**Vibration isolation table frame: product brief**

**Who and why**
- Laboratories that run microscopes, probers and balances on ordinary floors. Floor vibration blurs their readings.
- They need a floor-standing frame that carries a heavy table top and isolates it from the floor.
- Volume: 300 frames a year.

**Load**
- 250 kg, top included, with no corner carrying more than 75 kg.
- Combined centre of gravity up to 850 mm above the floor.

**Performance**
- At full load, at least 80% of vertical floor vibration removed at 5 Hz, and 80% of horizontal vibration at 10 Hz.
- The top returns to its working height and level by itself when the load is moved.
- After a knock it is still within 5 seconds.
- Free movement of at least 8 mm up and down, with solid stops, and 3 mm sideways.
- Ready within 20 minutes of being switched on.

**Fits with**
- Tops from 1,200 × 750 mm. The frame must not project beyond them.
- Each top has four ball-ended support rods: 8 mm shank, 12 mm ball, placed and cut to suit the frame.
- Services: dry air or nitrogen from the user's regulator, 5.5 bar at most, through 1/4 in tube. There is no electric power at the table.
- M10 levelling feet, where the floor needs them.

**Limits**
- At most 800 mm high without top and feet.
- At most 75 kg, so that three people can carry it in.
- Knee space for a seated user: 600 mm wide and 400 mm deep, free from the floor to the top.
- Anything that holds gas bears 5.5 bar with a factor of 1.5 on yield.
- No gas used once the top has settled.

**Environment**
- Indoors, 10 to 40 °C, wiped with diluted alcohol.

**Design reasoning**

**What has to float**

The vertical target sets the spring. To pass only 20% at 5 Hz, the natural frequency must stay below about 2 Hz. I design each corner for 750 N, which covers the 75 kg limit, and the whole frame for 3,000 N.

A steel coil spring at 2 Hz sags 9.81/(2π·2)² = 62 mm under its load, and every 10% of extra load moves the top another 6 mm. It can't find its height again without a drive, and there is no electric power. Compressed air is at hand, and an air spring takes more load at the same height by taking more pressure. So the top stands on four air pistons.

An O-ring piston would be simpler, but its friction carries small floor movements straight into the top. I use a rolling diaphragm: a 50 mm piston in a 62 mm ring, with a rubber fold rolling between them. The effective diameter is about 55 mm, so the area is 24 cm², and 750 N needs 3.1 bar.

**Where the air lives**

Damping needs a second volume behind each piston, joined by a restriction. A separate tank of 3.5 litres and 100 mm bore would be about 445 mm long, and the frame would have to find room and mounts for several. The frame's own beams can hold that air. I make the upper frame a U, open at the front, from 101.6 × 76.2 × 4.76 mm steel tube. Short lengths near the four corners are the load chambers, and the long lengths are the damping chambers. Plates of 6 mm divide them. Each side beam holds 3.5 litres and the rear beam 4.0, shared by the rear pair.

Air passes between them through a bought elbow with a screened 0.5 mm orifice, and a short hose under the dividing plate. The elbow screws in from below, so it goes in after coating and comes out for cleaning.

At 5.5 bar the wide wall of the tube bends to about 95 MPa, a factor of 2.4 on S235. A 3.2 mm wall would reach about 210 MPa and miss the factor of 1.5.

The jet passes little air within one bounce, so the spring is mainly the 0.77 litre in the load chamber: 1.4 · 0.41 · 2,400²/770,000 = 4.3 N/mm.

**Keeping a high load upright**

Slow tilting is different, because the air has time to flow and the spring softens to about 0.6 N/mm at the front. Fore and aft the pistons stand 605 mm apart. With a straight piston, the air alone would hold 3,000 N upright only up to some 80 mm above the rods' feet. The brief needs 215 mm.

So the piston's flank is a 6° cone. As the piston sinks, the fold rolls onto a thicker part and the area grows, which adds 1.5 N/mm. The front pair then gives 4.2 N/mm and the rear pair 4.7, so 4.2 · 4.7/8.9 · 605² = 812 N·m/rad. Divided by 3,000 N, that allows about 270 mm. The price is a stiffer bounce: 5.8 N/mm under 75 kg is 1.4 Hz, still well below 2.

Sideways isolation comes from the same piston. The rod stands in a cup deep inside it, 63 mm below the fold, so the piston swings like a pendulum: √(9.81/0.063)/2π = 2.0 Hz. A deeper cup would be softer, but the well already reaches the chamber's floor, and that contact is the lower stop.

For the upper stop, a round flange wider than the opening could not be put in from above. I use a flat steel key, 66 mm long under a 55 mm opening. It goes in at a slant, and a 49 mm spacer then fills the opening so that it can't slip out. The key travels 19 mm to the lip, and the piston floats halfway.

The cup is a hardened tool-steel plate, held by a screwed cap on a free-cutting steel well. A bronze lock ring draws piston, diaphragm, spacer and key onto the well's shoulder. The diaphragm is nitrile moulded onto polyester cloth. Both edges are pinched against metal stops, from 1.6 to 1.4 mm, so tightening can't crush them.

**Three heights, four pistons**

Four height valves would fight each other, since three points fix a plane. Each front piston has its own valve, and the rear pair shares one. A loose lever, fitted with the top on site, presses the valve's button. A hollow plunger vents at rest. After 0.8 mm it closes the vent on a rubber disc, and further down it pushes that disc off the inlet. At the set height both paths are shut and no air flows.

If the valves feed faster than the damping jets, the top hunts. Their orifices are 0.18 mm, about an eighth of a jet's area. That makes filling slow: the rear chambers need about 17 litres of free air at 1.5 litres a minute, so 12 minutes.

**Standing on the floor**

The legs are 50.8 mm square tube, welded in pairs with a side brace 150 mm above the floor. A bolted brace joins them at the back only, because a front one would block the user. The U is screwed on with four M6 screws a leg, through 8 mm holes that take up welding scatter. Crush tubes in the rear legs keep the brace bolts from denting them.

**Making 300 a year**

This volume suits stock tube sawn and drilled in jigs, laser-cut plates and MIG welding, with no casting tools. The plates that close the chambers overhang the tube by 2.4 mm or more, as a land for the bead. The diaphragm seats are turned rings, welded into the chamber roofs and only then faced, drilled and tapped, while the tube is still open. Their screw holes are blind, so they can't leak. The welded steel frame is powder coated, with seats and threads masked.

Pistons and valve parts are turned, with thread reliefs and smooth edges where rubber touches. The lever clips are laser cut and bent. The diaphragm needs a mould, and its cloth a forming tool. Fittings, orifices, hose, filter, gauge, O-rings and screws are bought.

**Order of assembly**

1. Weld, face and tap the seats; wash and close the chambers; leak test.
2. Weld the U, leak test again, wash, dry and coat. Weld and coat the leg pairs and brace.
3. Bolt the legs together and screw the U on.
4. Build each well with its cap and key, and hook it in aslant. Add spacer, diaphragm, piston, lock ring and clamp ring.
5. Screw in the jets and fittings, and slide the valves into their forks. The rear valve takes its two hoses first.
6. Fit filter, gauge, nameplate and the remaining hoses; leak test.

**Check against the brief**

- Load: met. 750 N a corner needs 3.1 bar of the 5.5 available.
- Centre of gravity: met by calculation, about 900 mm above the floor against 850.
- Vertical isolation: 1.4 Hz passes about 9% at 5 Hz before damping is counted. Met by calculation, to be tested. Lighter loads bounce a little faster.
- Horizontal isolation: 2 Hz passes about 4% at 10 Hz. To be tested, since the diaphragm's stiffness is not in that sum.
- Self-levelling, and still within 5 seconds: to be tested, with the orifice sizes and the loose levers. The levers aren't in the model yet; they must turn 9.5 mm of sinking into at most 2.7 mm at the button.
- Travel: met, 9.5 mm each way against 8. Sideways about 3.8 mm against 3, until the rod touches the well's mouth, so each rod must stand within 0.8 mm of its well's axis.
- Ready in 20 minutes: met by calculation at 5.5 bar, about 12. A lower supply takes longer.
- Under the top: met, 1,168 × 730 mm with the front ribs, under 1,200 × 750.
- Height: met, 722 mm of 800 with the pistons up.
- Mass: met, about 65 kg of 75. Beam tube is 28, leg tube 21, plates, pads and seats 12, and the rest 4.
- Knee space: met. There are 830 mm between the front valves' elbows, against 600. The rear valve's hose crosses the far right corner, more than 300 mm from the centre line at 400 mm depth.
- Pressure: the plain tube walls have a factor of 2.4. The key, at the upper stop, has only 1.48 across its bore: 660 N a lug on a 19.5 mm arm gives 12,870/81 = 159 MPa. That just misses the factor of 1.5, so it needs a stronger steel, such as S355, before release. The chamber roofs, cut open for the seats, and their welds are to be proved by test.
- No gas at rest: met by the valve's closed position; leakage to be tested.
- Air inlet and levelling feet: met, with a push-in connector for 1/4 in tube and an M10 thread in each foot plate.
- Support rods: met, the 12 mm ball enters a 14.1 mm socket and the 8 mm shank a 17 mm bore.
- Environment: nitrile and powder coat suit it; wiping to be tested.

Two other weak spots remain. The front legs have no cross brace and rely on their screwed joints; their sway under a side push must be worked out before release, and the joints gusseted if it is too large. The rear pair shares its air, so side-to-side stiffness comes mostly from the front. Even so, (4.2 · 530² + 3.0 · 426²)/3,000 allows about 570 mm above the rods' feet that way, against 215.

design.py (build123d, millimetres) builds the pieces and their assembly, and ends with product, the parts list, where each made piece names the folder of its shop programs. Its other words: bodies: what moves as one, the first standing still; joins: how the copies of a body hold; joints: a tree, each at 0 in the pose drawn; after: joints that move first; holds_by: the pair that keeps a setting, or hand, or load; stops: copies that meet at the end of a range; followers: pushed along until they touch; springs: their two ends; order: each copy with the way it comes from, and how far; show: about six seconds of the product at work; slings: cloth or cord fast to two bodies; carries: the load of its use; yearly: how many are made in a year; spec: the ratings, loads, sizes and flows of such a product; turn: leaves its place by turning; harnesses: wires and cables with their ends, holds and runs, cut to length. Part 1 of 2:

FILE: design.py
"""Pneumatic vibration isolation table frame: four rocking air pistons, three levelling valves.

The frame stands deflated, without its table top and the loose support rods, load disks and sensing levers
that are fitted with the top on site. It takes dry air or nitrogen from the user's regulator, at 5.5 bar at most.
"""
from math import cos, radians, sin, tan

from build123d import *


# Upper frame: the housings are the load chambers, the beams the damping chambers
WIDTH, DEPTH, TOP = 1168, 724, 690
BEAM_W, BEAM_H = 101.6, 76.2
BEAM_R = 8  # the corner of stock tube
BEAM_WALL = 4.76
PLATE_W, PLATE_H, PLATE_T, PLATE_R = 107, 81, 6, 2
FRONT_HOUSING_L, REAR_HOUSING_L, PISTON_SETBACK = 137, 142, 48
COVER_W, COVER_H, SHEET_T = 84, 74, 3
FLOOR_L, FLOOR_W = 132, 100
RIB_W, RIB_H, RIB_L, RIB_PITCH, RIB_DROP = 4, 3, 57, 50, 3
SEAT_PLATE_D, SEAT_PLATE_T, SEAT_SPIGOT, ROOF_HOLE, WELD_BEVEL = 85, 13, 82, 82.3, 3
SEAT_BORE, OPENING_D, LIP_T = 61, 55, 4  # the lip round the opening is the piston's top stop
HOUSING_DRAIN, BEAM_DRAIN, FLOOR_HOLE = 62, 110, 20  # floor ports, from the piston's axis and from the bulkhead
SIDE_X = (WIDTH - PLATE_W) / 2
INNER_X = SIDE_X - BEAM_W / 2
REAR_Y = 659
INNER_Y = REAR_Y - BEAM_W / 2
BEAM_Z, UNDER = TOP - BEAM_H / 2, TOP - BEAM_H
SIDE_Y = FRONT_HOUSING_L + 2 * PLATE_T
SIDE_L = DEPTH - PLATE_T - SIDE_Y
REAR_L = 2 * (INNER_X - REAR_HOUSING_L - 2 * PLATE_T)

# Legs and braces
LEG, LEG_R, LEG_Y = 50.8, 4, 40
LEG_WALL, VENT_D = 3.18, 4
PAD_W, PAD_L, PAD_T, LEG_PLATE_L = 86, 56, 20, 62  # the pads stand clear of the end plates' seams
FOOT = 52
FOOT_THREAD = 10  # vents the leg, and takes a levelling foot where the floor needs one
LEG_SCREW, LEG_SCREW_L, LEG_SCREW_HOLE, LEG_SCREW_GRID = 6, 16, 8, (72, 40)  # wide holes take up the weldments' scatter
PAD_TAP_DEPTH, PAD_DRILL_DEPTH = 12, 15
LEG_TOP = UNDER - PAD_T - PLATE_T
LEG_L = LEG_TOP - PLATE_T
BRACE_Z, FLANGE_H = 150, 104
BOLT, BOLT_L, BOLT_HOLE, BOLT_PITCH, WASHER_T = 8, 70, 9, 80, 1.6
CRUSH_D, CRUSH_HOLE, CRUSH_BEVEL = 13, 13.3, 17
SIDE_BRACE_L = DEPTH - 2 * LEG_Y - LEG
REAR_BRACE_L = 2 * (SIDE_X - PLATE_T) - LEG

# Isolator
STROKE, ROCK = 19, 6.5  # lift, and degrees of tilt at mid-stroke
RING_D, RING_BORE, RING_T = 88, 62, 12
RING_SCREWS, RING_CIRCLE, RING_SCREW, RING_SCREW_L, RING_HOLE, RING_SINK = 8, 75, 4, 20, 4.5, 9
RING_TAP_DEPTH, RING_CORE, RING_DRILL_DEPTH = 8, 3.3, 9.8
BOSS_D, BOSS_HOLE = 6.5, 6.8  # a boss round each screw lands on the seat and limits the squeeze on the diaphragm
PISTON_D, PISTON_H, RECESS_D, RECESS_DEPTH = 50, 23, 41, 8
# The fold rolls on a cone, so a sinking piston gains area. That adds 1.5 N/mm to the air's static 0.6 (1.4 Hz in all),
# and keeps the full load upright with its centre of gravity up to 270 above the bearing plates.
TAPER, TAPER_H = 6, 15
PISTON_FOOT = PISTON_D - 2 * TAPER_H * tan(radians(TAPER))
LOCK_D, LOCK_T, WELL_BORE = 40, 5, 17
EDGE, SOFT_EDGE = 0.5, 1  # broken edge; radius of edges that touch rubber
DIAPHRAGM_D = 90
RIM_T, RIM_GAP, FOLD_T, PLY_T, FOLD_Z, CLAMP_Z = 1.6, 1.4, 1.1, 0.3, 3, -10  # the thicknesses include the ply
BEAD_CIRCLES, BEAD_R, BEAD_H = (66, 38), 0.7, 0.25  # a sealing bead under each clamped edge
SPIGOT_D, DIAPHRAGM_HOLE = 29.9, 30  # the spigot centres the diaphragm and limits the squeeze on it
KEY_D, KEY_W, KEY_L, KEY_BORE, STACK_BORE, SPACER_D = 36, 15, 66, 22.5, 22.2, 49
KEY_TILT = 21  # the key passes the opening only at this slant, without its spacer
SOCKET_AF, SOCKET_PILOT, SOCKET_L = 14.1, 14.3, 14  # deep in the well, for a 14 mm hexagon key
WELL_THREAD, FINE_PITCH, WELL_THREAD_L, WELL_AF, WELL_NOSE, NOSE_THREAD_L = 22, 1, 10, 27, 12, 8
RELIEF_W, RELIEF_DEPTH = 2, 0.8  # thread reliefs
CORD, GLAND, LEAD_IN = 1.5, 1.2, 0.3  # static O-rings are squeezed 20% between shank or relief and counterbore
CAP_H, CAP_FLOOR, CAP_TAP_DEPTH, CAP_MOUTH, ANVIL_D, ANVIL_T = 19, 4, 13, 3, 20.8, 4
CUP_R, CUP_DEPTH = 10, 1.5
PIN_HOLE, LOCK_PINS = 2.5, 31  # for a pin spanner
KEY_Z = -SEAT_PLATE_T - STROKE - PLATE_T  # these heights count from the housing's top
SPACER_H = CLAMP_Z - RIM_GAP - KEY_Z - PLATE_T
LOCK_Z = CLAMP_Z + PISTON_H - RECESS_DEPTH
CAP_Z = BEAM_WALL - BEAM_H
WELL_Z = CAP_Z + CAP_FLOOR + ANVIL_T
WELL_L, WELL_SHOULDER = LOCK_Z + LOCK_T - WELL_Z, KEY_Z - WELL_Z

# Levelling valve
VALVE_Z, VALVE_OUT, FRONT_VALVE_Y, REAR_VALVE_X = 631, 31, 112, 208
BODY_D, BODY_H, NECK_D, NECK_PITCH, NECK_THREAD_L, NECK_TOP = 41, 21, 30, 1.5, 10, 38
BRACKET_W, BRACKET_L, BRACKET_T, FORK_W, PRONG_R = 51, 56, 10, 31, 4
NUT_D, NUT_T = 36, 5
CLIP_W, CLIP_H, CLIP_T, CLIP_R, CLIP_BACK, CLIP_TOE, CLIP_CORNER, CLIP_HOLE = 38, 23, 2, 2, 24, 20, 6, 30.5
NOTCH_W, NOTCH_L = 6, 7
BUTTON_D, BUTTON_H = 10, 8
PORT_Z, PORT_FACE, SPOT_D = 11, 19.5, 12
BACK_FLAT, BACK_PORT_X, PORT_TAP_DEPTH, PORT_DEPTH, SUPPLY_DUCT = 17, 6, 7, 10, 16
DUCT_D, RISERS = 2.5, [(-9.5, 0), (9.5, 0), (-BACK_PORT_X, 7.5)]  # from the outlet chamber down to the outlet ports
INLET_THREAD, SEAT_Z, SEAT_D, OUTLET_Z = 14, 17, 4, 20
BONNET_THREAD, BONNET_L, BONNET_D, BONNET_T, BONNET_PINS, PIN_DEPTH = 24, 7, 27, 1.5, 18, 3
BODY_TAP_DEPTH = 8
GUIDE_D, PLUNGER_D, TIP_D, COLLAR_D, COLLAR_T, ARBOR_D, ARBOR_L = 5, 4.95, 3, 8, 1.5, 5.8, 6
GROOVE_D, GROOVE_W, GROOVE_Z, STEM_CORD = 3.3, 1.4, 35.8, 1
BUTTON_TAP_DEPTH, BUTTON_DEPTH, BUTTON_POCKET = 4.8, 6.4, 10.5
PEG_THREAD, PEG_PITCH, PEG_L, EXHAUST_D, EXHAUST_Z = 4, 0.5, 4, 1.4, 5.6
VENT_GAP, POPPET_LIFT = 0.8, 2.7  # the lift leaves the lever room when the top sinks onto the rings
DISC_D, DISC_T, DISC_SUNK, DISC_SQUEEZE = 6, 2, 1.2, 0.2
POPPET_D, POPPET_HEAD, STEM_D, STEM_L = 8, 3, 3.9, 11
PLUG_AF, PLUG_HEAD, PLUG_L, STEM_BORE, STEM_DEPTH = 17, 4, 6, 4, 7
PLUNGER_SPRING = {"wire": 0.6, "outer": 7.5, "active_coils": 5, "free_length": 16.5}  # 4.8 N, three times the stem seal's drag
POPPET_SPRING = {"wire": 0.5, "outer": 6, "active_coils": 4, "free_length": 9.5}
SPACER_GLAND = WELL_THREAD + 2 * GLAND
CAP_GLAND, BONNET_GLAND, INLET_GLAND = (d + 2 * (GLAND - RELIEF_DEPTH) for d in (WELL_THREAD, BONNET_THREAD, INLET_THREAD))
O_RINGS = {"Well seal": WELL_THREAD, "Well cap seal": 20, "Bonnet seal": 22, "Valve cap seal": 12}  # bores
PLUNGER_TRAVEL = VENT_GAP + POPPET_LIFT
BONNET_Z = NECK_TOP - BONNET_L  # these heights count from the body's underside
BUTTON_Z = NECK_TOP + PLUNGER_TRAVEL
DISC_Z = SEAT_Z + DISC_SQUEEZE - DISC_T
TIP_Z = DISC_Z + DISC_T + VENT_GAP
POPPET_Z = DISC_Z + DISC_SUNK - POPPET_HEAD
PLUNGER_SPRING_L, POPPET_SPRING_L = BONNET_Z - COLLAR_T - OUTLET_Z, POPPET_Z - PLUG_L

# Air line
PORT, PORT_PITCH, PORT_CORE, STUD_L, SEAL_T = 5, 0.8, 4.2, 6, 1  # M5 ports, sealed by nylon washers
PIPE, PIPE_PITCH, PIPE_CORE, PIPE_L = 9.73, 0.907, 8.8, 7  # G1/8, ISO 228
NPT, NPT_PITCH = 10.29, 0.941  # 1/8-27 NPT at the inlet, drawn without its taper
TUBE_D, AIRWAY, SLEEVE_D = 6.35, 2.5, 8.5  # 1/4 in tube
FITTING_W, Y_ANGLE = 8, 25
LINE_ORIFICE, JET, DAMPER_BOW = 0.18, 0.5, 12  # the valves feed far less than the damping jets pass, so the top settles
TALL, SHORT, Y_SIZE = (9, 18), (5, 14), (5, 18)  # fittings: height of the junction, reach from there to the mouth
BEAM_PORT_RISE, SIDE_PORT_Y, REAR_PORT_X, GAUGE_X = 5, 417, 77, -80
BUSH_D, BUSH_T, BUSH_THREAD, BUSH_L, BUSH_AF, BUSH_WASHER_T = 30, 5, 16, 9, 27, 3
BUSH_BORE, BUSH_TAP_DEPTH, BUSH_DEPTH, GAUGE_SEAL_T = 4.5, 8.4, 9.8, 2.8
NAME_W, NAME_H, NAME_T, NAME_X = 82, 40, 0.8, 6
HOLDER_L, HOLDER_W, HOLDER_T, HOLDER_X, HOLDER_Z = 40, 20, 1.5, 283, 636
MID_CLIP, REAR_CLIP, SIDE_CLIP_X, SIDE_CLIP_YS = (180, 685), (375, 683), 512, (560, 380)  # clips under the beams
HOLDER_AXIS = HOLDER_T + TUBE_D / 2
BLOCK, BLOCK_L, BLOCK_Y, BLOCK_PORT_X, BLOCK_TAP_DEPTH, BLOCK_DEPTH = 20, 40, 699, 16, 9, 13
FILTER_L, CONNECTOR_L = 42, 19

# Gauge, as sold
GAUGE_D = 39  # outside diameter of the case
GAUGE_DEPTH = 26  # depth of the case
GAUGE_TD = 9.73  # thread diameter
GAUGE_PITCH = 0.907  # thread pitch
GAUGE_TL = 10  # length of the stud with its tip
GAUGE_TIP = 2  # length of the tip that centres the washer
GAUGE_TIPD = 4  # diameter of the tip
GAUGE_SW = 14  # across the spanner flats
GAUGE_NECK = 8  # from the thread's shoulder to the back of the case
GAUGE_REST = 135  # pointer at zero, anticlockwise from the top

UP = (Align.CENTER, Align.CENTER, Align.MIN)
DOWN = (Align.CENTER, Align.CENTER, Align.MAX)


def tube_section(w, h, wall, r):
    with BuildSketch() as section:
        RectangleRounded(w, h, r)
        RectangleRounded(w - 2 * wall, h - 2 * wall, r - wall, mode=Mode.SUBTRACT)
    return section.sketch


def hexagon(across_flats, z=0):
    with BuildSketch(Plane.XY.offset(z)) as outline:
        RegularPolygon(across_flats / 2, 6, major_radius=False)
    return outline.sketch


def rims(part, d, *heights):
    """The circular edges of diameter d at these heights."""
    return [e for e in part.edges().filter_by(GeomType.CIRCLE)
            if abs(2 * e.radius - d) < 0.01 and any(abs(e.arc_center.Z - z) < 0.01 for z in heights)]


def sleeve(d, bore, h):
    with BuildPart() as tube:
        Cylinder(d / 2, h, align=UP)
        Hole(bore / 2)
    return tube.part


def facing(at, out, x=None):
    return Plane(at, x_dir=x, z_dir=out).location


BEAM_SECTION = Plane.YZ * tube_section(BEAM_W, BEAM_H, BEAM_WALL, BEAM_R)
LEG_SECTION = tube_section(LEG, LEG, LEG_WALL, LEG_R)


# ---- Upper frame

def beam(length, ports):
    """A beam along x, with tapped ports (mouth, outward axis, diameter)."""
    with BuildPart() as tube:
        extrude(BEAM_SECTION, length)
        for at, out, d in ports:
            with Locations(facing(at, out)):
                Hole(d / 2, BEAM_WALL)
    return tube.part


def wall_port(x, side, d=PORT):
    return (x, side * BEAM_W / 2, BEAM_PORT_RISE), (0, side, 0), d


def floor_port(x):
    return (x, 0, -BEAM_H / 2), (0, 0, -1), PORT  # takes the damping hose, and drains the chamber


LEFT_PORTS = [wall_port(SIDE_PORT_Y - SIDE_Y, -1), floor_port(BEAM_DRAIN)]
RIGHT_PORTS = [wall_port(SIDE_PORT_Y - SIDE_Y, 1), floor_port(BEAM_DRAIN)]
REAR_PORTS = [wall_port(REAR_L / 2 + REAR_PORT_X, -1), wall_port(REAR_L / 2 + GAUGE_X, -1, BUSH_THREAD),
              floor_port(BEAM_DRAIN), floor_port(REAR_L - BEAM_DRAIN)]


def make_left_beam():
    return beam(SIDE_L, LEFT_PORTS)


def make_right_beam():
    return beam(SIDE_L, RIGHT_PORTS)


def make_rear_beam():
    return beam(REAR_L, REAR_PORTS)


def housing(length):
    """Origin on the piston's axis, in the diaphragm's seat."""
    with BuildPart() as box:
        extrude(Pos(-PISTON_SETBACK, 0, -BEAM_H / 2) * BEAM_SECTION, length)
        CounterSinkHole(ROOF_HOLE / 2, ROOF_HOLE / 2 + WELD_BEVEL, BEAM_WALL, 90)  # the seat plate's weld fills the bevel
        with Locations(facing((HOUSING_DRAIN, 0, -BEAM_H), (0, 0, -1))):
            Hole(PORT / 2, BEAM_WALL)  # takes the damping jet, and drains the chamber
    return box.part


def make_front_housing():
    return housing(FRONT_HOUSING_L)


def make_rear_housing():
    return housing(REAR_HOUSING_L)


def make_seat_plate():
    with BuildPart() as seat:  # its shoulder bears under the roof, and its blind holes keep the chamber tight
        Cylinder(SEAT_PLATE_D / 2, SEAT_PLATE_T - BEAM_WALL, align=UP)
        Cylinder(SEAT_SPIGOT / 2, SEAT_PLATE_T, align=UP)
        with Locations((0, 0, SEAT_PLATE_T)):
            CounterBoreHole(OPENING_D / 2, SEAT_BORE / 2, SEAT_PLATE_T - LIP_T)
            with PolarLocations(RING_CIRCLE / 2, RING_SCREWS, 180 / RING_SCREWS):
                CounterBoreHole(RING_CORE / 2, RING_SCREW / 2, RING_TAP_DEPTH, RING_DRILL_DEPTH)
        chamfer(rims(seat, OPENING_D, 0, LIP_T) + rims(seat, SEAT_BORE, SEAT_PLATE_T), EDGE)
    return seat.part


def plate(w, h, t, holes=(), d=0, r=PLATE_R):
    with BuildPart() as flat:
        with BuildSketch():
            RectangleRounded(w, h, r)
        extrude(amount=t)
        if holes:
            with Locations(*holes):
                Hole(d / 2)
    return flat.part


def make_end_plate():
    return plate(PLATE_W, PLATE_H, PLATE_T)


def make_bulkhead():
    return plate(PLATE_W, PLATE_H, PLATE_T, r=BEAM_R)


def make_front_cover():
    return plate(COVER_W, COVER_H, SHEET_T)


def make_floor_plate():
    return plate(FLOOR_L, FLOOR_W, SHEET_T, [(PISTON_SETBACK + HOUSING_DRAIN - REAR_HOUSING_L / 2, 0)], FLOOR_HOLE)


def make_rib():
    with BuildPart() as rib:
        with BuildSketch():
            RectangleRounded(RIB_W, RIB_H, 1)
        extrude(amount=RIB_L)
    return rib.part


def make_valve_bracket():
    """A fork, open toward +x; origin on the valve's axis."""
    with BuildPart() as bracket:
        with BuildSketch() as outline:
            with Locations((BRACKET_L / 2 - VALVE_OUT, 0)):
                Rectangle(BRACKET_L, BRACKET_W)
            with Locations((BRACKET_L / 2, 0)):
                SlotCenterToCenter(BRACKET_L, FORK_W, mode=Mode.SUBTRACT)
            fillet(outline.vertices().group_by(Axis.X)[-1], PRONG_R)
        extrude(amount=BRACKET_T)
    return bracket.part


def make_inlet_block():
    with BuildPart() as block:  # splits the supply between the front valves; welded along its long sides only
        Box(BLOCK_L, BLOCK, BLOCK, align=(Align.MIN, Align.CENTER, Align.CENTER))
        with Locations(facing((BLOCK_L, 0, 0), (1, 0, 0))):
            Hole(PIPE / 2, BLOCK_TAP_DEPTH)
            Hole(PIPE_CORE / 2, BLOCK_DEPTH)
            Hole(PORT_CORE / 2, BLOCK_L)
        with Locations(facing((0, 0, 0), (-1, 0, 0)), facing((BLOCK_PORT_X, -BLOCK / 2, 0), (0, -1, 0))):
            Hole(PORT / 2, PORT_TAP_DEPTH)
            Hole(PORT_CORE / 2, BLOCK / 2)
    return block.part


# ---- Legs and braces

LEG_SCREW_PLACES = [p.position for p in GridLocations(*LEG_SCREW_GRID, 2, 2)]
BOLT_HEIGHTS = [BRACE_Z - BOLT_PITCH / 2, BRACE_Z + BOLT_PITCH / 2]


def make_leg_pad():
    with BuildPart() as pad:
        add(plate(PAD_W, PAD_L, PAD_T))
        with Locations(*LEG_SCREW_PLACES):
            Cylinder(LEG_SCREW / 2, PAD_TAP_DEPTH, align=UP, mode=Mode.SUBTRACT)
            Cylinder((LEG_SCREW - 1) / 2, PAD_DRILL_DEPTH, align=UP, mode=Mode.SUBTRACT)
    return pad.part


def make_leg_plate():
    return plate(PAD_W, LEG_PLATE_L, PLATE_T, LEG_SCREW_PLACES, LEG_SCREW_HOLE)


def make_foot_plate():
    return plate(FOOT, FOOT, PLATE_T, [(0, 0)], FOOT_THREAD)


def make_brace_flange():
    return plate(LEG, FLANGE_H, PLATE_T, [(0, z - BRACE_Z) for z in BOLT_HEIGHTS], BOLT_HOLE)


def make_front_leg():
    with BuildPart() as leg:
        extrude(LEG_SECTION, LEG_L)
    return leg.part


def make_rear_leg():
    with BuildPart() as leg:
        extrude(LEG_SECTION, LEG_L)
        with Locations(*[facing((s * LEG / 2, 0, z - PLATE_T), (s, 0, 0)) for s in (-1, 1) for z in BOLT_HEIGHTS]):
            CounterSinkHole(CRUSH_HOLE / 2, CRUSH_BEVEL / 2, LEG_WALL, 90)
    return leg.part


def make_crush_tube():
    return sleeve(CRUSH_D, BOLT_HOLE, LEG)  # welded into the bevels of both walls and dressed flush, so the bolt can't dent the leg


def brace(length):
    with BuildPart() as tube:
        extrude(Plane.YZ * LEG_SECTION, length)
        with Locations(facing((length / 2, 0, -LEG / 2), (0, 0, -1))):
            Hole(VENT_D / 2, LEG_WALL)  # vent for welding
    return tube.part


def make_side_brace():
    return brace(SIDE_BRACE_L)


def make_rear_brace():
    return brace(REAR_BRACE_L)


# ---- Isolator

def make_clamp_ring():
    with BuildPart() as ring:
        Cylinder(RING_D / 2, RING_T, align=UP)
        Hole(RING_BORE / 2)
        chamfer(rims(ring, RING_D, 0, RING_T), EDGE)
        fillet(rims(ring, RING_BORE, 0, RING_T), SOFT_EDGE)
        with PolarLocations(RING_CIRCLE / 2, RING_SCREWS, 180 / RING_SCREWS):
            Cylinder(BOSS_D / 2, RIM_GAP, align=DOWN)
            with Locations((0, 0, RING_T)):
                CounterSinkHole(RING_HOLE / 2, RING_SINK / 2, counter_sink_angle=90)
    return ring.part


def fold_line(wall, rim):
    """The deflated diaphragm's section, this deep under its dry face in the fold and at the clamped edges."""
    slant = radians(TAPER)
    radius = ((RING_BORE - PISTON_FOOT) / 2 - (FOLD_Z - CLAMP_Z) * tan(slant)) / (1 + 1 / cos(slant))
    foot = PISTON_FOOT / 2 + wall / cos(slant) - rim * tan(slant)
    with BuildLine() as line:
        fold = CenterArc((RING_BORE / 2 - radius, FOLD_Z), radius - wall, 0, 180 - TAPER)
        FilletPolyline(fold @ 0, (RING_BORE / 2 - wall, RIM_GAP - rim), (DIAPHRAGM_D / 2, RIM_GAP - rim), radius=SOFT_EDGE + wall)
        FilletPolyline(fold @ 1, (foot, CLAMP_Z - rim), (DIAPHRAGM_HOLE / 2, CLAMP_Z - rim), radius=SOFT_EDGE + wall)
    return line.line


def diaphragm_layer(start, wall, rim):
    with BuildPart() as layer:
        with BuildSketch(Plane.XZ):
            with BuildLine():
                add([fold_line(start, start), fold_line(wall, rim)])
                for d, z in ((DIAPHRAGM_D, RIM_GAP), (DIAPHRAGM_HOLE, CLAMP_Z)):
                    Line((d / 2, z - start), (d / 2, z - rim))
            make_face()
        revolve(axis=Axis.Z)
        with PolarLocations(RING_CIRCLE / 2, RING_SCREWS, 180 / RING_SCREWS):
            Hole(BOSS_HOLE / 2)
    return layer.part


def make_diaphragm_ply():
    return diaphragm_layer(0, PLY_T, PLY_T)  # polyester cloth of 25 N/mm: it carries the fold's 1.9 N/mm at 5.5 bar


def make_diaphragm():
    """The rubber, moulded onto the ply's pressure side; its edges are drawn unsqueezed."""
    with BuildPart() as diaphragm:
        add(diaphragm_layer(PLY_T, FOLD_T, RIM_T))
        for d, z in zip(BEAD_CIRCLES, (RIM_GAP, CLAMP_Z)):
            with Locations((0, 0, z - RIM_T - BEAD_H + BEAD_R)):
                Torus(d / 2, BEAD_R)
    return diaphragm.part


def make_piston():
    with BuildPart() as piston:  # slips over the well, and does not turn on the diaphragm
        with BuildSketch(Plane.XZ) as section:
            Polygon((0, 0), (PISTON_FOOT / 2, 0), (PISTON_D / 2, TAPER_H), (PISTON_D / 2, PISTON_H), (0, PISTON_H), align=None)
            fillet([section.vertices().group_by(Axis.Y)[end].sort_by(Axis.X)[-1] for end in (0, -1)], SOFT_EDGE)
        revolve(axis=Axis.Z)
        Cylinder(SPIGOT_D / 2, RIM_GAP, align=DOWN)
        with Locations((0, 0, PISTON_H)):
            CounterBoreHole(STACK_BORE / 2, RECESS_D / 2, RECESS_DEPTH)
        chamfer(rims(piston, RECESS_D, PISTON_H), EDGE)
    return piston.part


def collar(d, bore, h):
    with BuildPart() as ring:
        Cylinder(d / 2, h, align=UP)
        chamfer(rims(ring, d, 0, h), EDGE)
        Hole(bore / 2)
    return ring.part


def make_lock_ring():
    with BuildPart() as ring:  # the nut that draws piston, spacer and key down on the well's shoulder
        add(collar(LOCK_D, WELL_THREAD, LOCK_T))
        with PolarLocations(LOCK_PINS / 2, 2, 90):
            Hole(PIN_HOLE / 2)
    return ring.part


def make_spacer_ring():
    with BuildPart() as ring:  # fills the seat's opening, so the key can't slip out
        Cylinder(SPACER_D / 2, SPACER_H, align=UP)
        fillet(rims(ring, SPACER_D, 0, SPACER_H), SOFT_EDGE)
        Hole(STACK_BORE / 2)
        Cylinder(SPACER_GLAND / 2, RELIEF_W, align=UP, mode=Mode.SUBTRACT)
        chamfer(rims(ring, SPACER_GLAND, 0), LEAD_IN)
    return ring.part


def make_limit_key():
    with BuildPart() as key:  # however it is turned, its lugs meet the seat's lip at the top of the stroke
        with BuildSketch():
            Circle(KEY_D / 2)
            SlotOverall(KEY_L, KEY_W, rotation=90)
            Circle(KEY_BORE / 2, mode=Mode.SUBTRACT)
        extrude(amount=PLATE_T)
    return key.part


def relief(d, z, depth=RELIEF_DEPTH, width=RELIEF_W):
    """The section of a groove in diameter d, from z upward."""
    with BuildSketch(Plane.XZ) as groove:
        with Locations((d / 2, z)):
            Rectangle(depth, width, align=(Align.MAX, Align.MIN))
    return groove.sketch


def make_well():
    with BuildPart() as well:  # takes a ball-ended support rod
        Cylinder(WELL_THREAD / 2, WELL_L, align=UP)
        extrude(hexagon(WELL_AF, WELL_NOSE), WELL_SHOULDER - WELL_NOSE)
        with Locations((0, 0, WELL_L)):
            CounterBoreHole(SOCKET_PILOT / 2, WELL_BORE / 2, WELL_L - SOCKET_L)
        with Locations((0, 0, SOCKET_L)):
            Cone(0, WELL_BORE / 2, 0.3 * WELL_BORE, align=DOWN, mode=Mode.SUBTRACT)
        extrude(hexagon(SOCKET_AF), SOCKET_L, mode=Mode.SUBTRACT)
        chamfer(rims(well, WELL_THREAD, 0, WELL_L) + rims(well, WELL_BORE, WELL_L), EDGE)
        revolve(relief(WELL_THREAD, NOSE_THREAD_L), Axis.Z, mode=Mode.SUBTRACT)
    return well.part


def make_well_cap():
    with BuildPart() as cap:  # clamps the bearing plate against the well's end
        extrude(hexagon(WELL_AF), CAP_H)
        with Locations((0, 0, CAP_H)):
            CounterBoreHole((WELL_THREAD - FINE_PITCH) / 2, WELL_THREAD / 2, CAP_TAP_DEPTH, CAP_H - CAP_FLOOR)
            Hole(CAP_GLAND / 2, CAP_MOUTH)
        chamfer(rims(cap, CAP_GLAND, CAP_H), LEAD_IN)
    return cap.part


def make_bearing_plate():
    with BuildPart() as anvil:  # its cup centres the rod's ball
        Cylinder(ANVIL_D / 2, ANVIL_T, align=UP)
        chamfer(rims(anvil, ANVIL_D, 0, ANVIL_T), EDGE)
        with Locations((0, 0, ANVIL_T - CUP_DEPTH + CUP_R)):
            Sphere(CUP_R, mode=Mode.SUBTRACT)
    return anvil.part


# ---- Levelling valve

VALVE_PORTS = {  # mouth and outward axis; "supply" and "front" open below the seat, the others above it
    "supply": ((BACK_PORT_X, BACK_FLAT, PORT_Z), (0, 1, 0)),
    "back": ((-BACK_PORT_X, BACK_FLAT, PORT_Z), (0, 1, 0)),
    "front": ((0, -PORT_FACE, PORT_Z), (0, -1, 0)),
    "left": ((-PORT_FACE, 0, PORT_Z), (-1, 0, 0)),
    "right": ((PORT_FACE, 0, PORT_Z), (1, 0, 0)),
}


def make_valve_body():
    with BuildPart() as body:
        Cylinder(BODY_D / 2, BODY_H, align=UP)
        Cylinder(NECK_D / 2, NECK_TOP, align=UP)
        chamfer(rims(body, BODY_D, 0, BODY_H) + rims(body, NECK_D, NECK_TOP), EDGE)
        Hole(SEAT_D / 2)
        with Locations((0, 0, NECK_TOP)):  # outlet chamber
            CounterBoreHole((BONNET_THREAD - FINE_PITCH) / 2, BONNET_THREAD / 2, BODY_TAP_DEPTH, NECK_TOP - OUTLET_Z)
            Hole(BONNET_GLAND / 2, RELIEF_W)
        with Locations(facing((0, 0, 0), (0, 0, -1))):  # supply chamber
            CounterBoreHole((INLET_THREAD - FINE_PITCH) / 2, INLET_THREAD / 2, BODY_TAP_DEPTH, SEAT_Z)
            Hole(INLET_GLAND / 2, RELIEF_W)
        chamfer(rims(body, BONNET_GLAND, NECK_TOP) + rims(body, INLET_GLAND, 0), LEAD_IN)
        with Locations((0, BACK_FLAT, 0)):
            Box(BODY_D, BODY_D, BODY_H, align=(Align.CENTER, Align.MIN, Align.MIN), mode=Mode.SUBTRACT)
        for name, (at, out) in VALVE_PORTS.items():
            with Locations(facing(at, out)):
                Cylinder(SPOT_D / 2, 2, align=UP, mode=Mode.SUBTRACT)
                Hole(PORT / 2, PORT_TAP_DEPTH)
                Hole(PORT_CORE / 2, PORT_DEPTH)
                with Locations((0, 0, -PORT_DEPTH)):
                    Cone(0, PORT_CORE / 2, 0.3 * PORT_CORE, align=DOWN, mode=Mode.SUBTRACT)
                if name in ("supply", "front"):
                    Hole(DUCT_D / 2, SUPPLY_DUCT)
        with Locations(*[(x, y, PORT_Z) for x, y in RISERS]):
            Cylinder(DUCT_D / 2, OUTLET_Z - PORT_Z, align=UP, mode=Mode.SUBTRACT)
    return body.part


def make_bonnet():
    with BuildPart() as bonnet:
        Cylinder(BONNET_THREAD / 2, BONNET_L, align=DOWN)
        Cylinder(BONNET_D / 2, BONNET_T, align=UP)
        with Locations((0, 0, BONNET_T)):
            CounterBoreHole(GUIDE_D / 2, BUTTON_POCKET / 2, BONNET_T)
        chamfer(rims(bonnet, BONNET_THREAD, -BONNET_L) + rims(bonnet, GUIDE_D, -BONNET_L) + rims(bonnet, BONNET_D, BONNET_T), EDGE)
        revolve(relief(BONNET_THREAD, -RELIEF_W), Axis.Z, mode=Mode.SUBTRACT)
        with Locations((0, 0, BONNET_T)), PolarLocations(BONNET_PINS / 2, 2):
            Hole(PIN_HOLE / 2, PIN_DEPTH)
    return bonnet.part


def make_plunger():
    """Hollow: its tip is the vent seat. Origin on top of the collar."""
    shoulder = BUTTON_Z - BONNET_Z
    with BuildPart() as plunger:
        Cylinder(TIP_D / 2, BONNET_Z - TIP_Z, align=DOWN)
        Cylinder(ARBOR_D / 2, ARBOR_L, align=DOWN)  # centres the spring
        Cylinder(COLLAR_D / 2, COLLAR_T, align=DOWN)
        Cylinder(PLUNGER_D / 2, shoulder, align=UP)
        Cylinder(PEG_THREAD / 2, shoulder + PEG_L, align=UP)
        chamfer(plunger.edges().group_by(Axis.Z)[-1], LEAD_IN)
        for d, z in ((PLUNGER_D, GROOVE_Z - BONNET_Z), (PEG_THREAD, shoulder)):
            revolve(relief(d, z, (d - GROOVE_D) / 2, GROOVE_W), Axis.Z, mode=Mode.SUBTRACT)
        Hole(EXHAUST_D / 2)
    return plunger.part


def make_button():
    with BuildPart() as button:  # unscrews, so that the stem seal can be renewed
        Cylinder(BUTTON_D / 2, BUTTON_H, align=UP)
        chamfer(rims(button, BUTTON_D, BUTTON_H), EDGE)
        with Locations(facing((0, 0, 0), (0, 0, -1))):
            CounterBoreHole((PEG_THREAD - PEG_PITCH) / 2, PEG_THREAD / 2, BUTTON_TAP_DEPTH, BUTTON_DEPTH)
        with Locations(facing((0, BUTTON_D / 2, EXHAUST_Z), (0, 1, 0))):
            Hole(EXHAUST_D / 2, BUTTON_D / 2)  # exhaust
    return button.part


def make_poppet():
    with BuildPart() as poppet:
        Cylinder(POPPET_D / 2, POPPET_HEAD, align=UP)
        Cylinder(STEM_D / 2, STEM_L, align=DOWN)
        chamfer(rims(poppet, STEM_D, -STEM_L), EDGE)
        with Locations((0, 0, POPPET_HEAD)):
            Hole(DISC_D / 2, DISC_SUNK)
    return poppet.part


def make_seat_disc():
    with BuildPart() as disc:
        Cylinder(DISC_D / 2 - 0.1, DISC_T, align=UP)
    return disc.part


def make_valve_cap():
    with BuildPart() as cap:  # guides the poppet and seats its spring
        extrude(hexagon(PLUG_AF), -PLUG_HEAD)
        Cylinder(INLET_THREAD / 2, PLUG_L, align=UP)
        chamfer(rims(cap, INLET_THREAD, PLUG_L), EDGE)
        revolve(relief(INLET_THREAD, 0), Axis.Z, mode=Mode.SUBTRACT)
        with Locations((0, 0, PLUG_L)):
            Hole(STEM_BORE / 2, STEM_DEPTH)
    return cap.part


def make_plunger_spring():
    return sleeve(PLUNGER_SPRING["outer"], PLUNGER_SPRING["outer"] - 2 * PLUNGER_SPRING["wire"], PLUNGER_SPRING_L)


def make_poppet_spring():
    return sleeve(POPPET_SPRING["outer"], POPPET_SPRING["outer"] - 2 * POPPET_SPRING["wire"], POPPET_SPRING_L)


def make_valve_nut():
    return collar(NUT_D, NECK_D, NUT_T)  # knurled


def make_lever_clip():
    """The sensing lever hooks under the lip; origin on the valve's axis, back toward +x."""
    with BuildPart() as clip:
        with BuildSketch(Plane.XZ) as side:
            Polygon((-CLIP_TOE, 0), (CLIP_BACK, 0), (CLIP_BACK, CLIP_H), (0, CLIP_H), (0, CLIP_H - CLIP_T),
                    (CLIP_BACK - CLIP_T, CLIP_H - CLIP_T), (CLIP_BACK - CLIP_T, CLIP_T), (-CLIP_TOE, CLIP_T), align=None)
            fillet(side.vertices().group_by(Axis.X)[-2], CLIP_R)
            fillet(side.vertices().group_by(Axis.X)[-1], CLIP_R + CLIP_T)
        extrude(amount=CLIP_W / 2, both=True)
        chamfer(clip.edges().filter_by(Axis.Z).group_by(Axis.X)[0], CLIP_CORNER)
        Cylinder(CLIP_HOLE / 2, CLIP_T, align=UP, mode=Mode.SUBTRACT)
        with BuildSketch(Plane.XY.offset(CLIP_H)):
            SlotOverall(2 * NOTCH_L, NOTCH_W)
        extrude(amount=-CLIP_T, mode=Mode.SUBTRACT)
    return clip.part


# ---- On the rear beam

def make_nameplate():
    with BuildPart() as label:
        with BuildSketch():
            RectangleRounded(NAME_W, NAME_H, 1)
        extrude(amount=NAME_T)
    return label.part


def make_gauge_bush():
    with BuildPart() as bush:  # G1/8 gauge port to EN 837, with a floor for the sealing ring
        add(collar(BUSH_D, BUSH_BORE, BUSH_T))
        Box(BUSH_AF, 2 * BUSH_D, BUSH_T, align=UP, mode=Mode.INTERSECT)
        Cylinder(BUSH_THREAD / 2, BUSH_L, align=DOWN)
        chamfer(rims(bush, BUSH_THREAD, -BUSH_L), EDGE)
        revolve(relief(BUSH_THREAD, -RELIEF_W), Axis.Z, mode=Mode.SUBTRACT)
        with Locations((0, 0, BUSH_T)):
            CounterBoreHole(BUSH_BORE / 2, PIPE_CORE / 2, BUSH_DEPTH)
            Hole(PIPE / 2, BUSH_TAP_DEPTH)
    return bush.part


# ---- Bought parts

def make_gauge_stem():
    with BuildPart() as stem:
        Box(GAUGE_SW, GAUGE_SW, GAUGE_NECK, align=UP)  # the spanner flats
        Cylinder(GAUGE_TD / 2, GAUGE_TL - GAUGE_TIP, align=DOWN)
        chamfer(stem.edges().group_by(Axis.Z)[0], GAUGE_PITCH / 2)
        Cylinder(GAUGE_TIPD / 2, GAUGE_TL, align=DOWN)
        Cylinder(GAUGE_TIPD / 4, GAUGE_TL + 2, align=DOWN, mode=Mode.SUBTRACT)
    return stem.part


def make_gauge_case():
    with BuildPart() as case:
        with Locations((0, 0, GAUGE_NECK)):
            Cylinder(GAUGE_D / 2 - 1, GAUGE_DEPTH, align=UP)
        fillet(case.edges().group_by(Axis.Z)[0], 2)
        with Locations((0, 0, GAUGE_NECK + GAUGE_DEPTH - 6)):
            Cylinder(GAUGE_D / 2, 6, align=UP)  # the ring that holds the window, which is left out
        fillet(case.edges().group_by(Axis.Z)[-1], 0.9)
        with Locations((0, 0, GAUGE_NECK + GAUGE_DEPTH - 5)):
            Cylinder(GAUGE_D / 2 - 2.5, 5, align=UP, mode=Mode.SUBTRACT)
    return case.part


def make_gauge_dial():
    with BuildPart() as dial:
        with BuildSketch(Plane.XY.offset(GAUGE_NECK + GAUGE_DEPTH - 5)):
            Circle(GAUGE_D / 2 - 2.6)
            with PolarLocations(GAUGE_D * 0.385, 51, -45, 270, endpoint=True):
                Rectangle(GAUGE_D * 0.03, GAUGE_D * 0.005, mode=Mode.SUBTRACT)  # the scale
            with PolarLocations(GAUGE_D * 0.37, 11, -45, 270, endpoint=True):
                Rectangle(GAUGE_D * 0.06, GAUGE_D * 0.012, mode=Mode.SUBTRACT)
        extrude(amount=0.5)
    return dial.part


def make_gauge_pointer():
    with BuildPart() as pointer:
        with BuildSketch(Plane.XY.offset(GAUGE_NECK + GAUGE_DEPTH - 4.3)):
            Circle(GAUGE_D * 0.05)
            with Locations(Location((0, 0, 0), (0, 0, GAUGE_REST))):
                Polygon((-GAUGE_D * 0.025, -GAUGE_D * 0.13), (GAUGE_D * 0.025, -GAUGE_D * 0.13), (GAUGE_D * 0.004, GAUGE_D * 0.36), (-GAUGE_D * 0.004, GAUGE_D * 0.36), align=None)
        extrude(amount=0.5)
    return pointer.part


def fitting(outlets, size, bore=AIRWAY):
    """An M5 tube fitting; its stud, body and sleeve nuts are drawn as one piece"""
    junction, reach = size
    with BuildPart() as body:
        Box(FITTING_W, FITTING_W, junction + FITTING_W / 2, align=UP)
        chamfer(body.edges().filter_by(Axis.Z), 1)
        Cylinder(PORT / 2, STUD_L, align=DOWN)
        if SIDEWAYS in outlets:  # an elbow's stud is tightened from above while its body stands still
            extrude(hexagon(3, junction + FITTING_W / 2), -1.5, mode=Mode.SUBTRACT)
        with Locations(*[facing((0, 0, junction), way) for way in outlets]):
            Cylinder(3, reach, align=UP)
            with Locations((0, 0, reach)):
                Cylinder(SLEEVE_D / 2, 7, align=DOWN)
            Cylinder(AIRWAY / 2, reach, align=UP, mode=Mode.SUBTRACT)
        with Locations((0, 0, junction)):
            Cylinder(1.6, 3.2, mode=Mode.SUBTRACT)
            Cylinder(AIRWAY / 2, junction + STUD_L - 1, align=DOWN, mode=Mode.SUBTRACT)
            Cylinder(bore / 2, junction + STUD_L, align=DOWN, mode=Mode.SUBTRACT)
    return body.part


SIDEWAYS, STRAIGHT = (1, 0, 0), (0, 0, 1)
FORKED = [(side * sin(radians(Y_ANGLE)), 0, cos(radians(Y_ANGLE))) for side in (-1, 1)]


def make_elbow():
    return fitting([SIDEWAYS], TALL)


def make_short_elbow():
    return fitting([SIDEWAYS], SHORT)


def make_orifice_elbow():
    return fitting([SIDEWAYS], TALL, LINE_ORIFICE)  # its orifice steadies the levelling


def make_straight_fitting():
    return fitting([STRAIGHT], SHORT)


def make_y_fitting():
    return fitting(FORKED, Y_SIZE)


def make_socket_plug():
    with BuildPart() as plug:
        Cylinder(3.5, 2, align=UP)
        Cylinder(PORT / 2, STUD_L, align=DOWN)
        extrude(hexagon(2.5, 2), -2, mode=Mode.SUBTRACT)
    return plug.part


def make_brass_plug():
    with BuildPart() as plug:
        extrude(hexagon(8), 3)
        Cylinder(PORT / 2, STUD_L - SEAL_T, align=DOWN)
    return plug.part


def make_damping_jet():
    return fitting([SIDEWAYS], TALL, JET)  # an elbow with its orifice between two screens; it unscrews from outside


def make_filter():
    with BuildPart() as body:
        extrude(hexagon(14), FILTER_L)
        with Locations((0, 0, FILTER_L / 2)):
            Cylinder(8.5, FILTER_L - 16)
        Cylinder(PIPE / 2, PIPE_L, align=DOWN)
        with Locations((0, 0, FILTER_L)):
            CounterBoreHole(2.5, NPT / 2, BLOCK_TAP_DEPTH)
    return body.part


def make_inlet_connector():
    with BuildPart() as body:
        extrude(hexagon(13), 5)
        Cylinder(6, CONNECTOR_L - 2.5, align=UP)
        Cylinder(5, CONNECTOR_L, align=UP)
        Cylinder(NPT / 2, PIPE_L, align=DOWN)
        with Locations((0, 0, CONNECTOR_L)):
            CounterBoreHole(2.25, TUBE_D / 2, 16)
    return body.part


def make_tube_clip():
    """Self-adhesive; the tube runs along x over the origin."""
    high = TUBE_D + 2 * HOLDER_T
    with BuildPart() as clip:
        with BuildSketch(Plane.YZ):
            with Locations((high / 2 - HOLDER_W / 2, HOLDER_AXIS)):
                RectangleRounded(HOLDER_W, high, 1)
            with Locations((0, HOLDER_AXIS)):
                Circle(TUBE_D / 2, mode=Mode.SUBTRACT)
                Rectangle(HOLDER_W, TUBE_D - 1.5, align=(Align.MAX, Align.CENTER), mode=Mode.SUBTRACT)
        extrude(amount=HOLDER_L / 2, both=True)
    return clip.part


def o_ring(bore, cord=CORD):
    with BuildPart() as ring:
        Torus((bore + cord) / 2, cord / 2)
    return ring.part


def make_well_seal():
    return o_ring(O_RINGS["Well seal"])


def make_well_cap_seal():
    return o_ring(O_RINGS["Well cap seal"])


def make_bonnet_seal():
    return o_ring(O_RINGS["Bonnet seal"])


def make_valve_cap_seal():
    return o_ring(O_RINGS["Valve cap seal"])


def make_stem_seal():
    return o_ring(GROOVE_D, STEM_CORD)


def make_port_washer():
    return sleeve(10, 5.3, SEAL_T)


def make_bush_washer():
    return sleeve(30, 17, BUSH_WASHER_T)


def make_gauge_seal():
    return sleeve(8, 4.1, GAUGE_SEAL_T)


def make_ring_screw():
    with BuildPart() as screw:
        Cylinder(RING_SCREW / 2, RING_SCREW_L, align=DOWN)
        Cone(RING_SCREW / 2, 4.48, 2.48, align=DOWN)
        extrude(hexagon(2.5), -2, mode=Mode.SUBTRACT)
    return screw.part


def make_leg_screw():
    with BuildPart() as screw:
        Cylinder(5.25, 3.3, align=UP)
        fillet(screw.edges().group_by(Axis.Z)[-1], 2.7)
        Cylinder(LEG_SCREW / 2, LEG_SCREW_L, align=DOWN)
        extrude(hexagon(4, 3.3), -2, mode=Mode.SUBTRACT)
    return screw.part


def make_leg_washer():
    return sleeve(12, 6.4, WASHER_T)


def make_brace_bolt():
    with BuildPart() as bolt:
        extrude(hexagon(13), 5.3)
        Cylinder(BOLT / 2, BOLT_L, align=DOWN)
    return bolt.part


def make_brace_washer():
    return sleeve(16, 8.4, WASHER_T)


def make_brace_nut():
    with BuildPart() as nut:
        extrude(hexagon(13), 6.8)
        Hole(BOLT / 2)
    return nut.part


# ---- Places: left before right, front before rear

SIDES = (-1, 1)
X, Y, Z = Vector(1, 0, 0), Vector(0, 1, 0), Vector(0, 0, 1)
ISOLATORS = ([Location((s * SIDE_X, PLATE_T + PISTON_SETBACK, TOP), 90) for s in SIDES]
             + [facing((s * (INNER_X - PLATE_T - PISTON_SETBACK), REAR_Y, TOP), Z, -s * X) for s in SIDES])
BULKHEADS = ([facing((s * SIDE_X, SIDE_Y, BEAM_Z), -Y, X) for s in SIDES]
             + [facing((s * x, REAR_Y, BEAM_Z), s * X, Y) for x in (REAR_L / 2, INNER_X - PLATE_T) for s in SIDES])
LEGS = [Pos(s * SIDE_X, y) for y in (LEG_Y, DEPTH - LEG_Y) for s in SIDES]
LEG_SCREWS = [p * facing(at + LEG_TOP * Z, -Z, X) for p in LEGS for at in LEG_SCREW_PLACES]
BOLTS = [facing((s * REAR_BRACE_L / 2, DEPTH - LEG_Y, z), -s * X, Y) for s in SIDES for z in BOLT_HEIGHTS]
VALVES = ([Pos(s * (INNER_X - VALVE_OUT), FRONT_VALVE_Y, VALVE_Z) for s in SIDES]
          + [Pos(REAR_VALVE_X, INNER_Y - VALVE_OUT, VALVE_Z)])
FORK_TURNS, CLIP_TURNS = (0, 180, -90), (170, 110, 0)
BUSH = facing((GAUGE_X, INNER_Y - BUSH_WASHER_T, BEAM_Z + BEAM_PORT_RISE), -Y, X)
GAUGE = BUSH * Pos(Z=BUSH_T - BUSH_DEPTH + GAUGE_SEAL_T + GAUGE_TL - GAUGE_TIP)
INLET = Pos(-BLOCK_L, BLOCK_Y, UNDER - BLOCK / 2)
FILTER = INLET * facing((BLOCK_L, 0, 0), X, Y)


def port(valve, name, toward=Z):
    return VALVES[valve] * facing(*VALVE_PORTS[name], toward)


ORIFICE_ELBOWS = ([facing((s * INNER_X, SIDE_PORT_Y, BEAM_Z + BEAM_PORT_RISE), -s * X, -Y) for s in SIDES]
                  + [facing((REAR_PORT_X, INNER_Y, BEAM_Z + BEAM_PORT_RISE), -Y, X)])
ELBOWS = [port(0, "right", Y), port(1, "left", Y)]
# The two blue tubes end on elbows behind the rear valve
SHORT_ELBOWS = [port(2, "back", (-X).rotate(Axis.Y, 12)), port(2, "supply", X), INLET * facing((BLOCK_PORT_X, -BLOCK / 2, 0), -Y, X)]
# A bowed hose under each bulkhead joins a housing's jet to its beam
DAMPING_JETS = [p * facing((HOUSING_DRAIN, 0, -BEAM_H), -Z, X.rotate(Axis.Z, -s * DAMPER_BOW)) for p, s in zip(ISOLATORS, 2 * SIDES)]
SHORT_ELBOWS += [p * facing((length - PISTON_SETBACK + PLATE_T + BEAM_DRAIN, 0, -BEAM_H), -Z, -X.rotate(Axis.Z, s * DAMPER_BOW))
                 for p, s, length in zip(ISOLATORS, 2 * SIDES, 2 * [FRONT_HOUSING_L] + 2 * [REAR_HOUSING_L])]
STRAIGHTS = [port(0, "supply"), INLET * facing((0, 0, 0), -X, Y)]
Y_FITTING = port(1, "supply", X.rotate(Axis.Y, 20))
SOCKET_PLUGS = [port(0, "front"), port(0, "left"), port(1, "front"), port(1, "right")]
BRASS_PLUGS = [port(0, "back"), port(1, "back"), port(2, "front"), port(2, "left"), port(2, "right")]
FITTING_PLACES = ELBOWS + SHORT_ELBOWS + ORIFICE_ELBOWS + DAMPING_JETS + STRAIGHTS + [Y_FITTING] + SOCKET_PLUGS
TUBE_CLIPS = ([facing((HOLDER_X, INNER_Y, HOLDER_Z), -Y, X)]
              + [facing((s * REAR_CLIP[0], REAR_CLIP[1], UNDER - SHEET_T), -Z, -X) for s in SIDES]
              + [facing((s * SIDE_CLIP_X, y, UNDER), -Z, s * Y) for y in SIDE_CLIP_YS for s in SIDES]
              + [facing((s * MID_CLIP[0], MID_CLIP[1], UNDER), -Z, -X) for s in SIDES])

if __name__ == "__main__":
    def copies(piece, places, z=0):
        return [place * Pos(Z=z) * piece for place in places]

    assembly = Compound(children=[
        Location((-SIDE_X, SIDE_Y, BEAM_Z), 90) * make_left_beam(),  # Left beam-1
        Location((SIDE_X, SIDE_Y, BEAM_Z), 90) * make_right_beam(),  # Right beam-1
        Location((-REAR_L / 2, REAR_Y, BEAM_Z)) * make_rear_beam(),  # Rear beam-1
        *copies(make_front_housing(), ISOLATORS[:2]),  # Front housing
        *copies(make_rear_housing(), ISOLATORS[2:]),  # Rear housing
        *copies(make_seat_plate(), ISOLATORS, -SEAT_PLATE_T),  # Seat plate
        *copies(make_bulkhead(), BULKHEADS),  # Bulkhead
        *copies(make_end_plate(), [facing((s * SIDE_X, y, BEAM_Z), -Y, X) for y in (PLATE_T, DEPTH) for s in SIDES]),  # End plate
        *copies(make_front_cover(), [facing((s * SIDE_X, 0, BEAM_Z), -Y, X) for s in SIDES]),  # Front cover
        *copies(make_rib(), [Pos(s * SIDE_X + k * RIB_PITCH / 2, -SHEET_T - RIB_H / 2) for s in SIDES for k in SIDES], BEAM_Z - RIB_DROP - RIB_L / 2),  # Rib
        *copies(make_floor_plate(), [p * Pos(REAR_HOUSING_L / 2 - PISTON_SETBACK, 0) for p in ISOLATORS[2:]], -BEAM_H - SHEET_T),  # Floor plate
        *copies(make_valve_bracket(), [p * Rot(Z=a) for p, a in zip(VALVES, FORK_TURNS)], BODY_H),  # Valve bracket
        INLET * make_inlet_block(),  # Inlet block-1
        *copies(make_leg_pad(), LEGS, UNDER - PAD_T),  # Leg pad
        *copies(make_leg_plate(), LEGS, LEG_TOP),  # Leg plate
        *copies(make_foot_plate(), LEGS),  # Foot plate
        *copies(make_front_leg(), LEGS[:2], PLATE_T),  # Front leg
        *copies(make_rear_leg(), [LEGS[2], LEGS[3] * Rot(Z=180)], PLATE_T),  # Rear leg
        *copies(make_side_brace(), [Location((s * SIDE_X, LEG_Y + LEG / 2, BRACE_Z), 90) for s in SIDES]),  # Side brace
        Location((-REAR_BRACE_L / 2, DEPTH - LEG_Y, BRACE_Z)) * make_rear_brace(),  # Rear brace-1
        *copies(make_brace_flange(), [facing((s * REAR_BRACE_L / 2, DEPTH - LEG_Y, BRACE_Z), s * X, Y) for s in SIDES]),  # Brace flange
        *copies(make_crush_tube(), BOLTS, -PLATE_T - LEG),  # Crush tube
        *copies(make_brace_bolt(), BOLTS),  # Brace bolt
        *copies(make_brace_washer(), [p * Rot(X=180) for p in BOLTS], PLATE_T + LEG),  # Brace washer
        *copies(make_brace_nut(), [p * Rot(X=180) for p in BOLTS], PLATE_T + LEG + WASHER_T),  # Brace nut
        *copies(make_leg_washer(), LEG_SCREWS),  # Leg washer
        *copies(make_leg_screw(), LEG_SCREWS, WASHER_T),  # Leg screw
        *copies(make_diaphragm_ply(), ISOLATORS),  # Diaphragm ply
        *copies(make_diaphragm(), ISOLATORS),  # Diaphragm
        *copies(make_clamp_ring(), ISOLATORS, RIM_GAP),  # Clamp ring
        *copies(make_ring_screw(), [p * q for p in ISOLATORS for q in PolarLocations(RING_CIRCLE / 2, RING_SCREWS, 180 / RING_SCREWS)], RIM_GAP + RING_T),  # Ring screw
        *copies(make_piston(), ISOLATORS, CLAMP_Z),  # Piston
        *copies(make_lock_ring(), ISOLATORS, LOCK_Z),  # Lock ring
        *copies(make_spacer_ring(), ISOLATORS, KEY_Z + PLATE_T),  # Spacer ring
        *copies(make_limit_key(), ISOLATORS, KEY_Z),  # Limit key
        *copies(make_well(), ISOLATORS, WELL_Z),  # Well
        *copies(make_well_seal(), ISOLATORS, KEY_Z + PLATE_T + RELIEF_W / 2),  # Well seal
        *copies(make_well_cap_seal(), ISOLATORS, WELL_Z + NOSE_THREAD_L + RELIEF_W / 2),  # Well cap seal
        *copies(make_bearing_plate(), ISOLATORS, CAP_Z + CAP_FLOOR),  # Bearing plate
        *copies(make_well_cap(), ISOLATORS, CAP_Z),  # Well cap

        *copies(make_valve_body(), VALVES),  # Valve body
        *copies(make_valve_cap(), VALVES),  # Valve cap
        *copies(make_valve_cap_seal(), VALVES, RELIEF_W / 2),  # Valve cap seal
        *copies(make_poppet_spring(), VALVES, PLUG_L),  # Poppet spring
        *copies(make_poppet(), VALVES, POPPET_Z),  # Poppet
        *copies(make_seat_disc(), VALVES, DISC_Z),  # Seat disc
        *copies(make_plunger_spring(), VALVES, OUTLET_Z),  # Plunger spring
        *copies(make_plunger(), VALVES, BONNET_Z),  # Plunger
        *copies(make_stem_seal(), VALVES, GROOVE_Z + GROOVE_W / 2),  # Stem seal
        *copies(make_bonnet(), VALVES, NECK_TOP),  # Bonnet
        *copies(make_bonnet_seal(), VALVES, NECK_TOP - RELIEF_W / 2),  # Bonnet seal
        *copies(make_button(), VALVES, BUTTON_Z),  # Button
        *copies(make_lever_clip(), [p * Rot(Z=a) for p, a in zip(VALVES, CLIP_TURNS)], BODY_H + BRACKET_T),  # Lever clip
        *copies(make_valve_nut(), VALVES, BODY_H + BRACKET_T + CLIP_T),  # Valve nut
        *copies(make_port_washer(), FITTING_PLACES),  # Port washer
        *copies(make_elbow(), ELBOWS, SEAL_T),  # Elbow
        *copies(make_short_elbow(), SHORT_ELBOWS, SEAL_T),  # Short elbow
        *copies(make_orifice_elbow(), ORIFICE_ELBOWS, SEAL_T),  # Orifice elbow
        *copies(make_damping_jet(), DAMPING_JETS, SEAL_T),  # Damping jet
        *copies(make_straight_fitting(), STRAIGHTS, SEAL_T),  # Straight fitting
        Y_FITTING * Pos(Z=SEAL_T) * make_y_fitting(),  # Y fitting-1
        *copies(make_socket_plug(), SOCKET_PLUGS, SEAL_T),  # Socket plug
        *copies(make_brass_plug(), BRASS_PLUGS),  # Brass plug
        FILTER * make_filter(),  # Filter-1
        FILTER * Pos(Z=FILTER_L) * make_inlet_connector(),  # Inlet connector-1
        *copies(make_tube_clip(), TUBE_CLIPS),  # Tube clip
        BUSH * Pos(Z=-BUSH_WASHER_T) * make_bush_washer(),  # Bush washer-1
        BUSH * make_gauge_bush(),  # Gauge bush-1
        BUSH * Pos(Z=BUSH_T - BUSH_DEPTH) * make_gauge_seal(),  # Gauge seal-1
        GAUGE * make_gauge_stem(),  # Gauge stem-1
        GAUGE * make_gauge_case(),  # Gauge case-1
        GAUGE * make_gauge_dial(),  # Gauge dial-1
        GAUGE * make_gauge_pointer(),  # Gauge pointer-1
        facing((NAME_X, INNER_Y, BEAM_Z), -Y, X) * make_nameplate(),  # Nameplate-1
    ])


# ---- The product

def made(name, material, finish, *threads):
    return {name: {"folder": name.lower().replace(" ", "_"), "material": material, "finish": finish, "threads": threads}}


def bought(name, sold_as, material, finish, grams, *threads):
    return {name: {"bought": sold_as, "material": material, "finish": finish, "grams": grams, "threads": threads}}


def thread(male, d, pitch, start, end):
    return {"male": male, "d": d, "pitch": pitch, "from": [0, 0, start], "to": [0, 0, end]}


def named(piece, *numbers):
    return [f"{piece}-{n}" for n in numbers]


def point(place, x=0, y=0, z=0):
    return [round(v, 3) for v in (place * Pos(x, y, z)).position]


def heading(place, way=STRAIGHT):
    return [round(v, 4) for v in (place * Pos(way)).position - place.position]
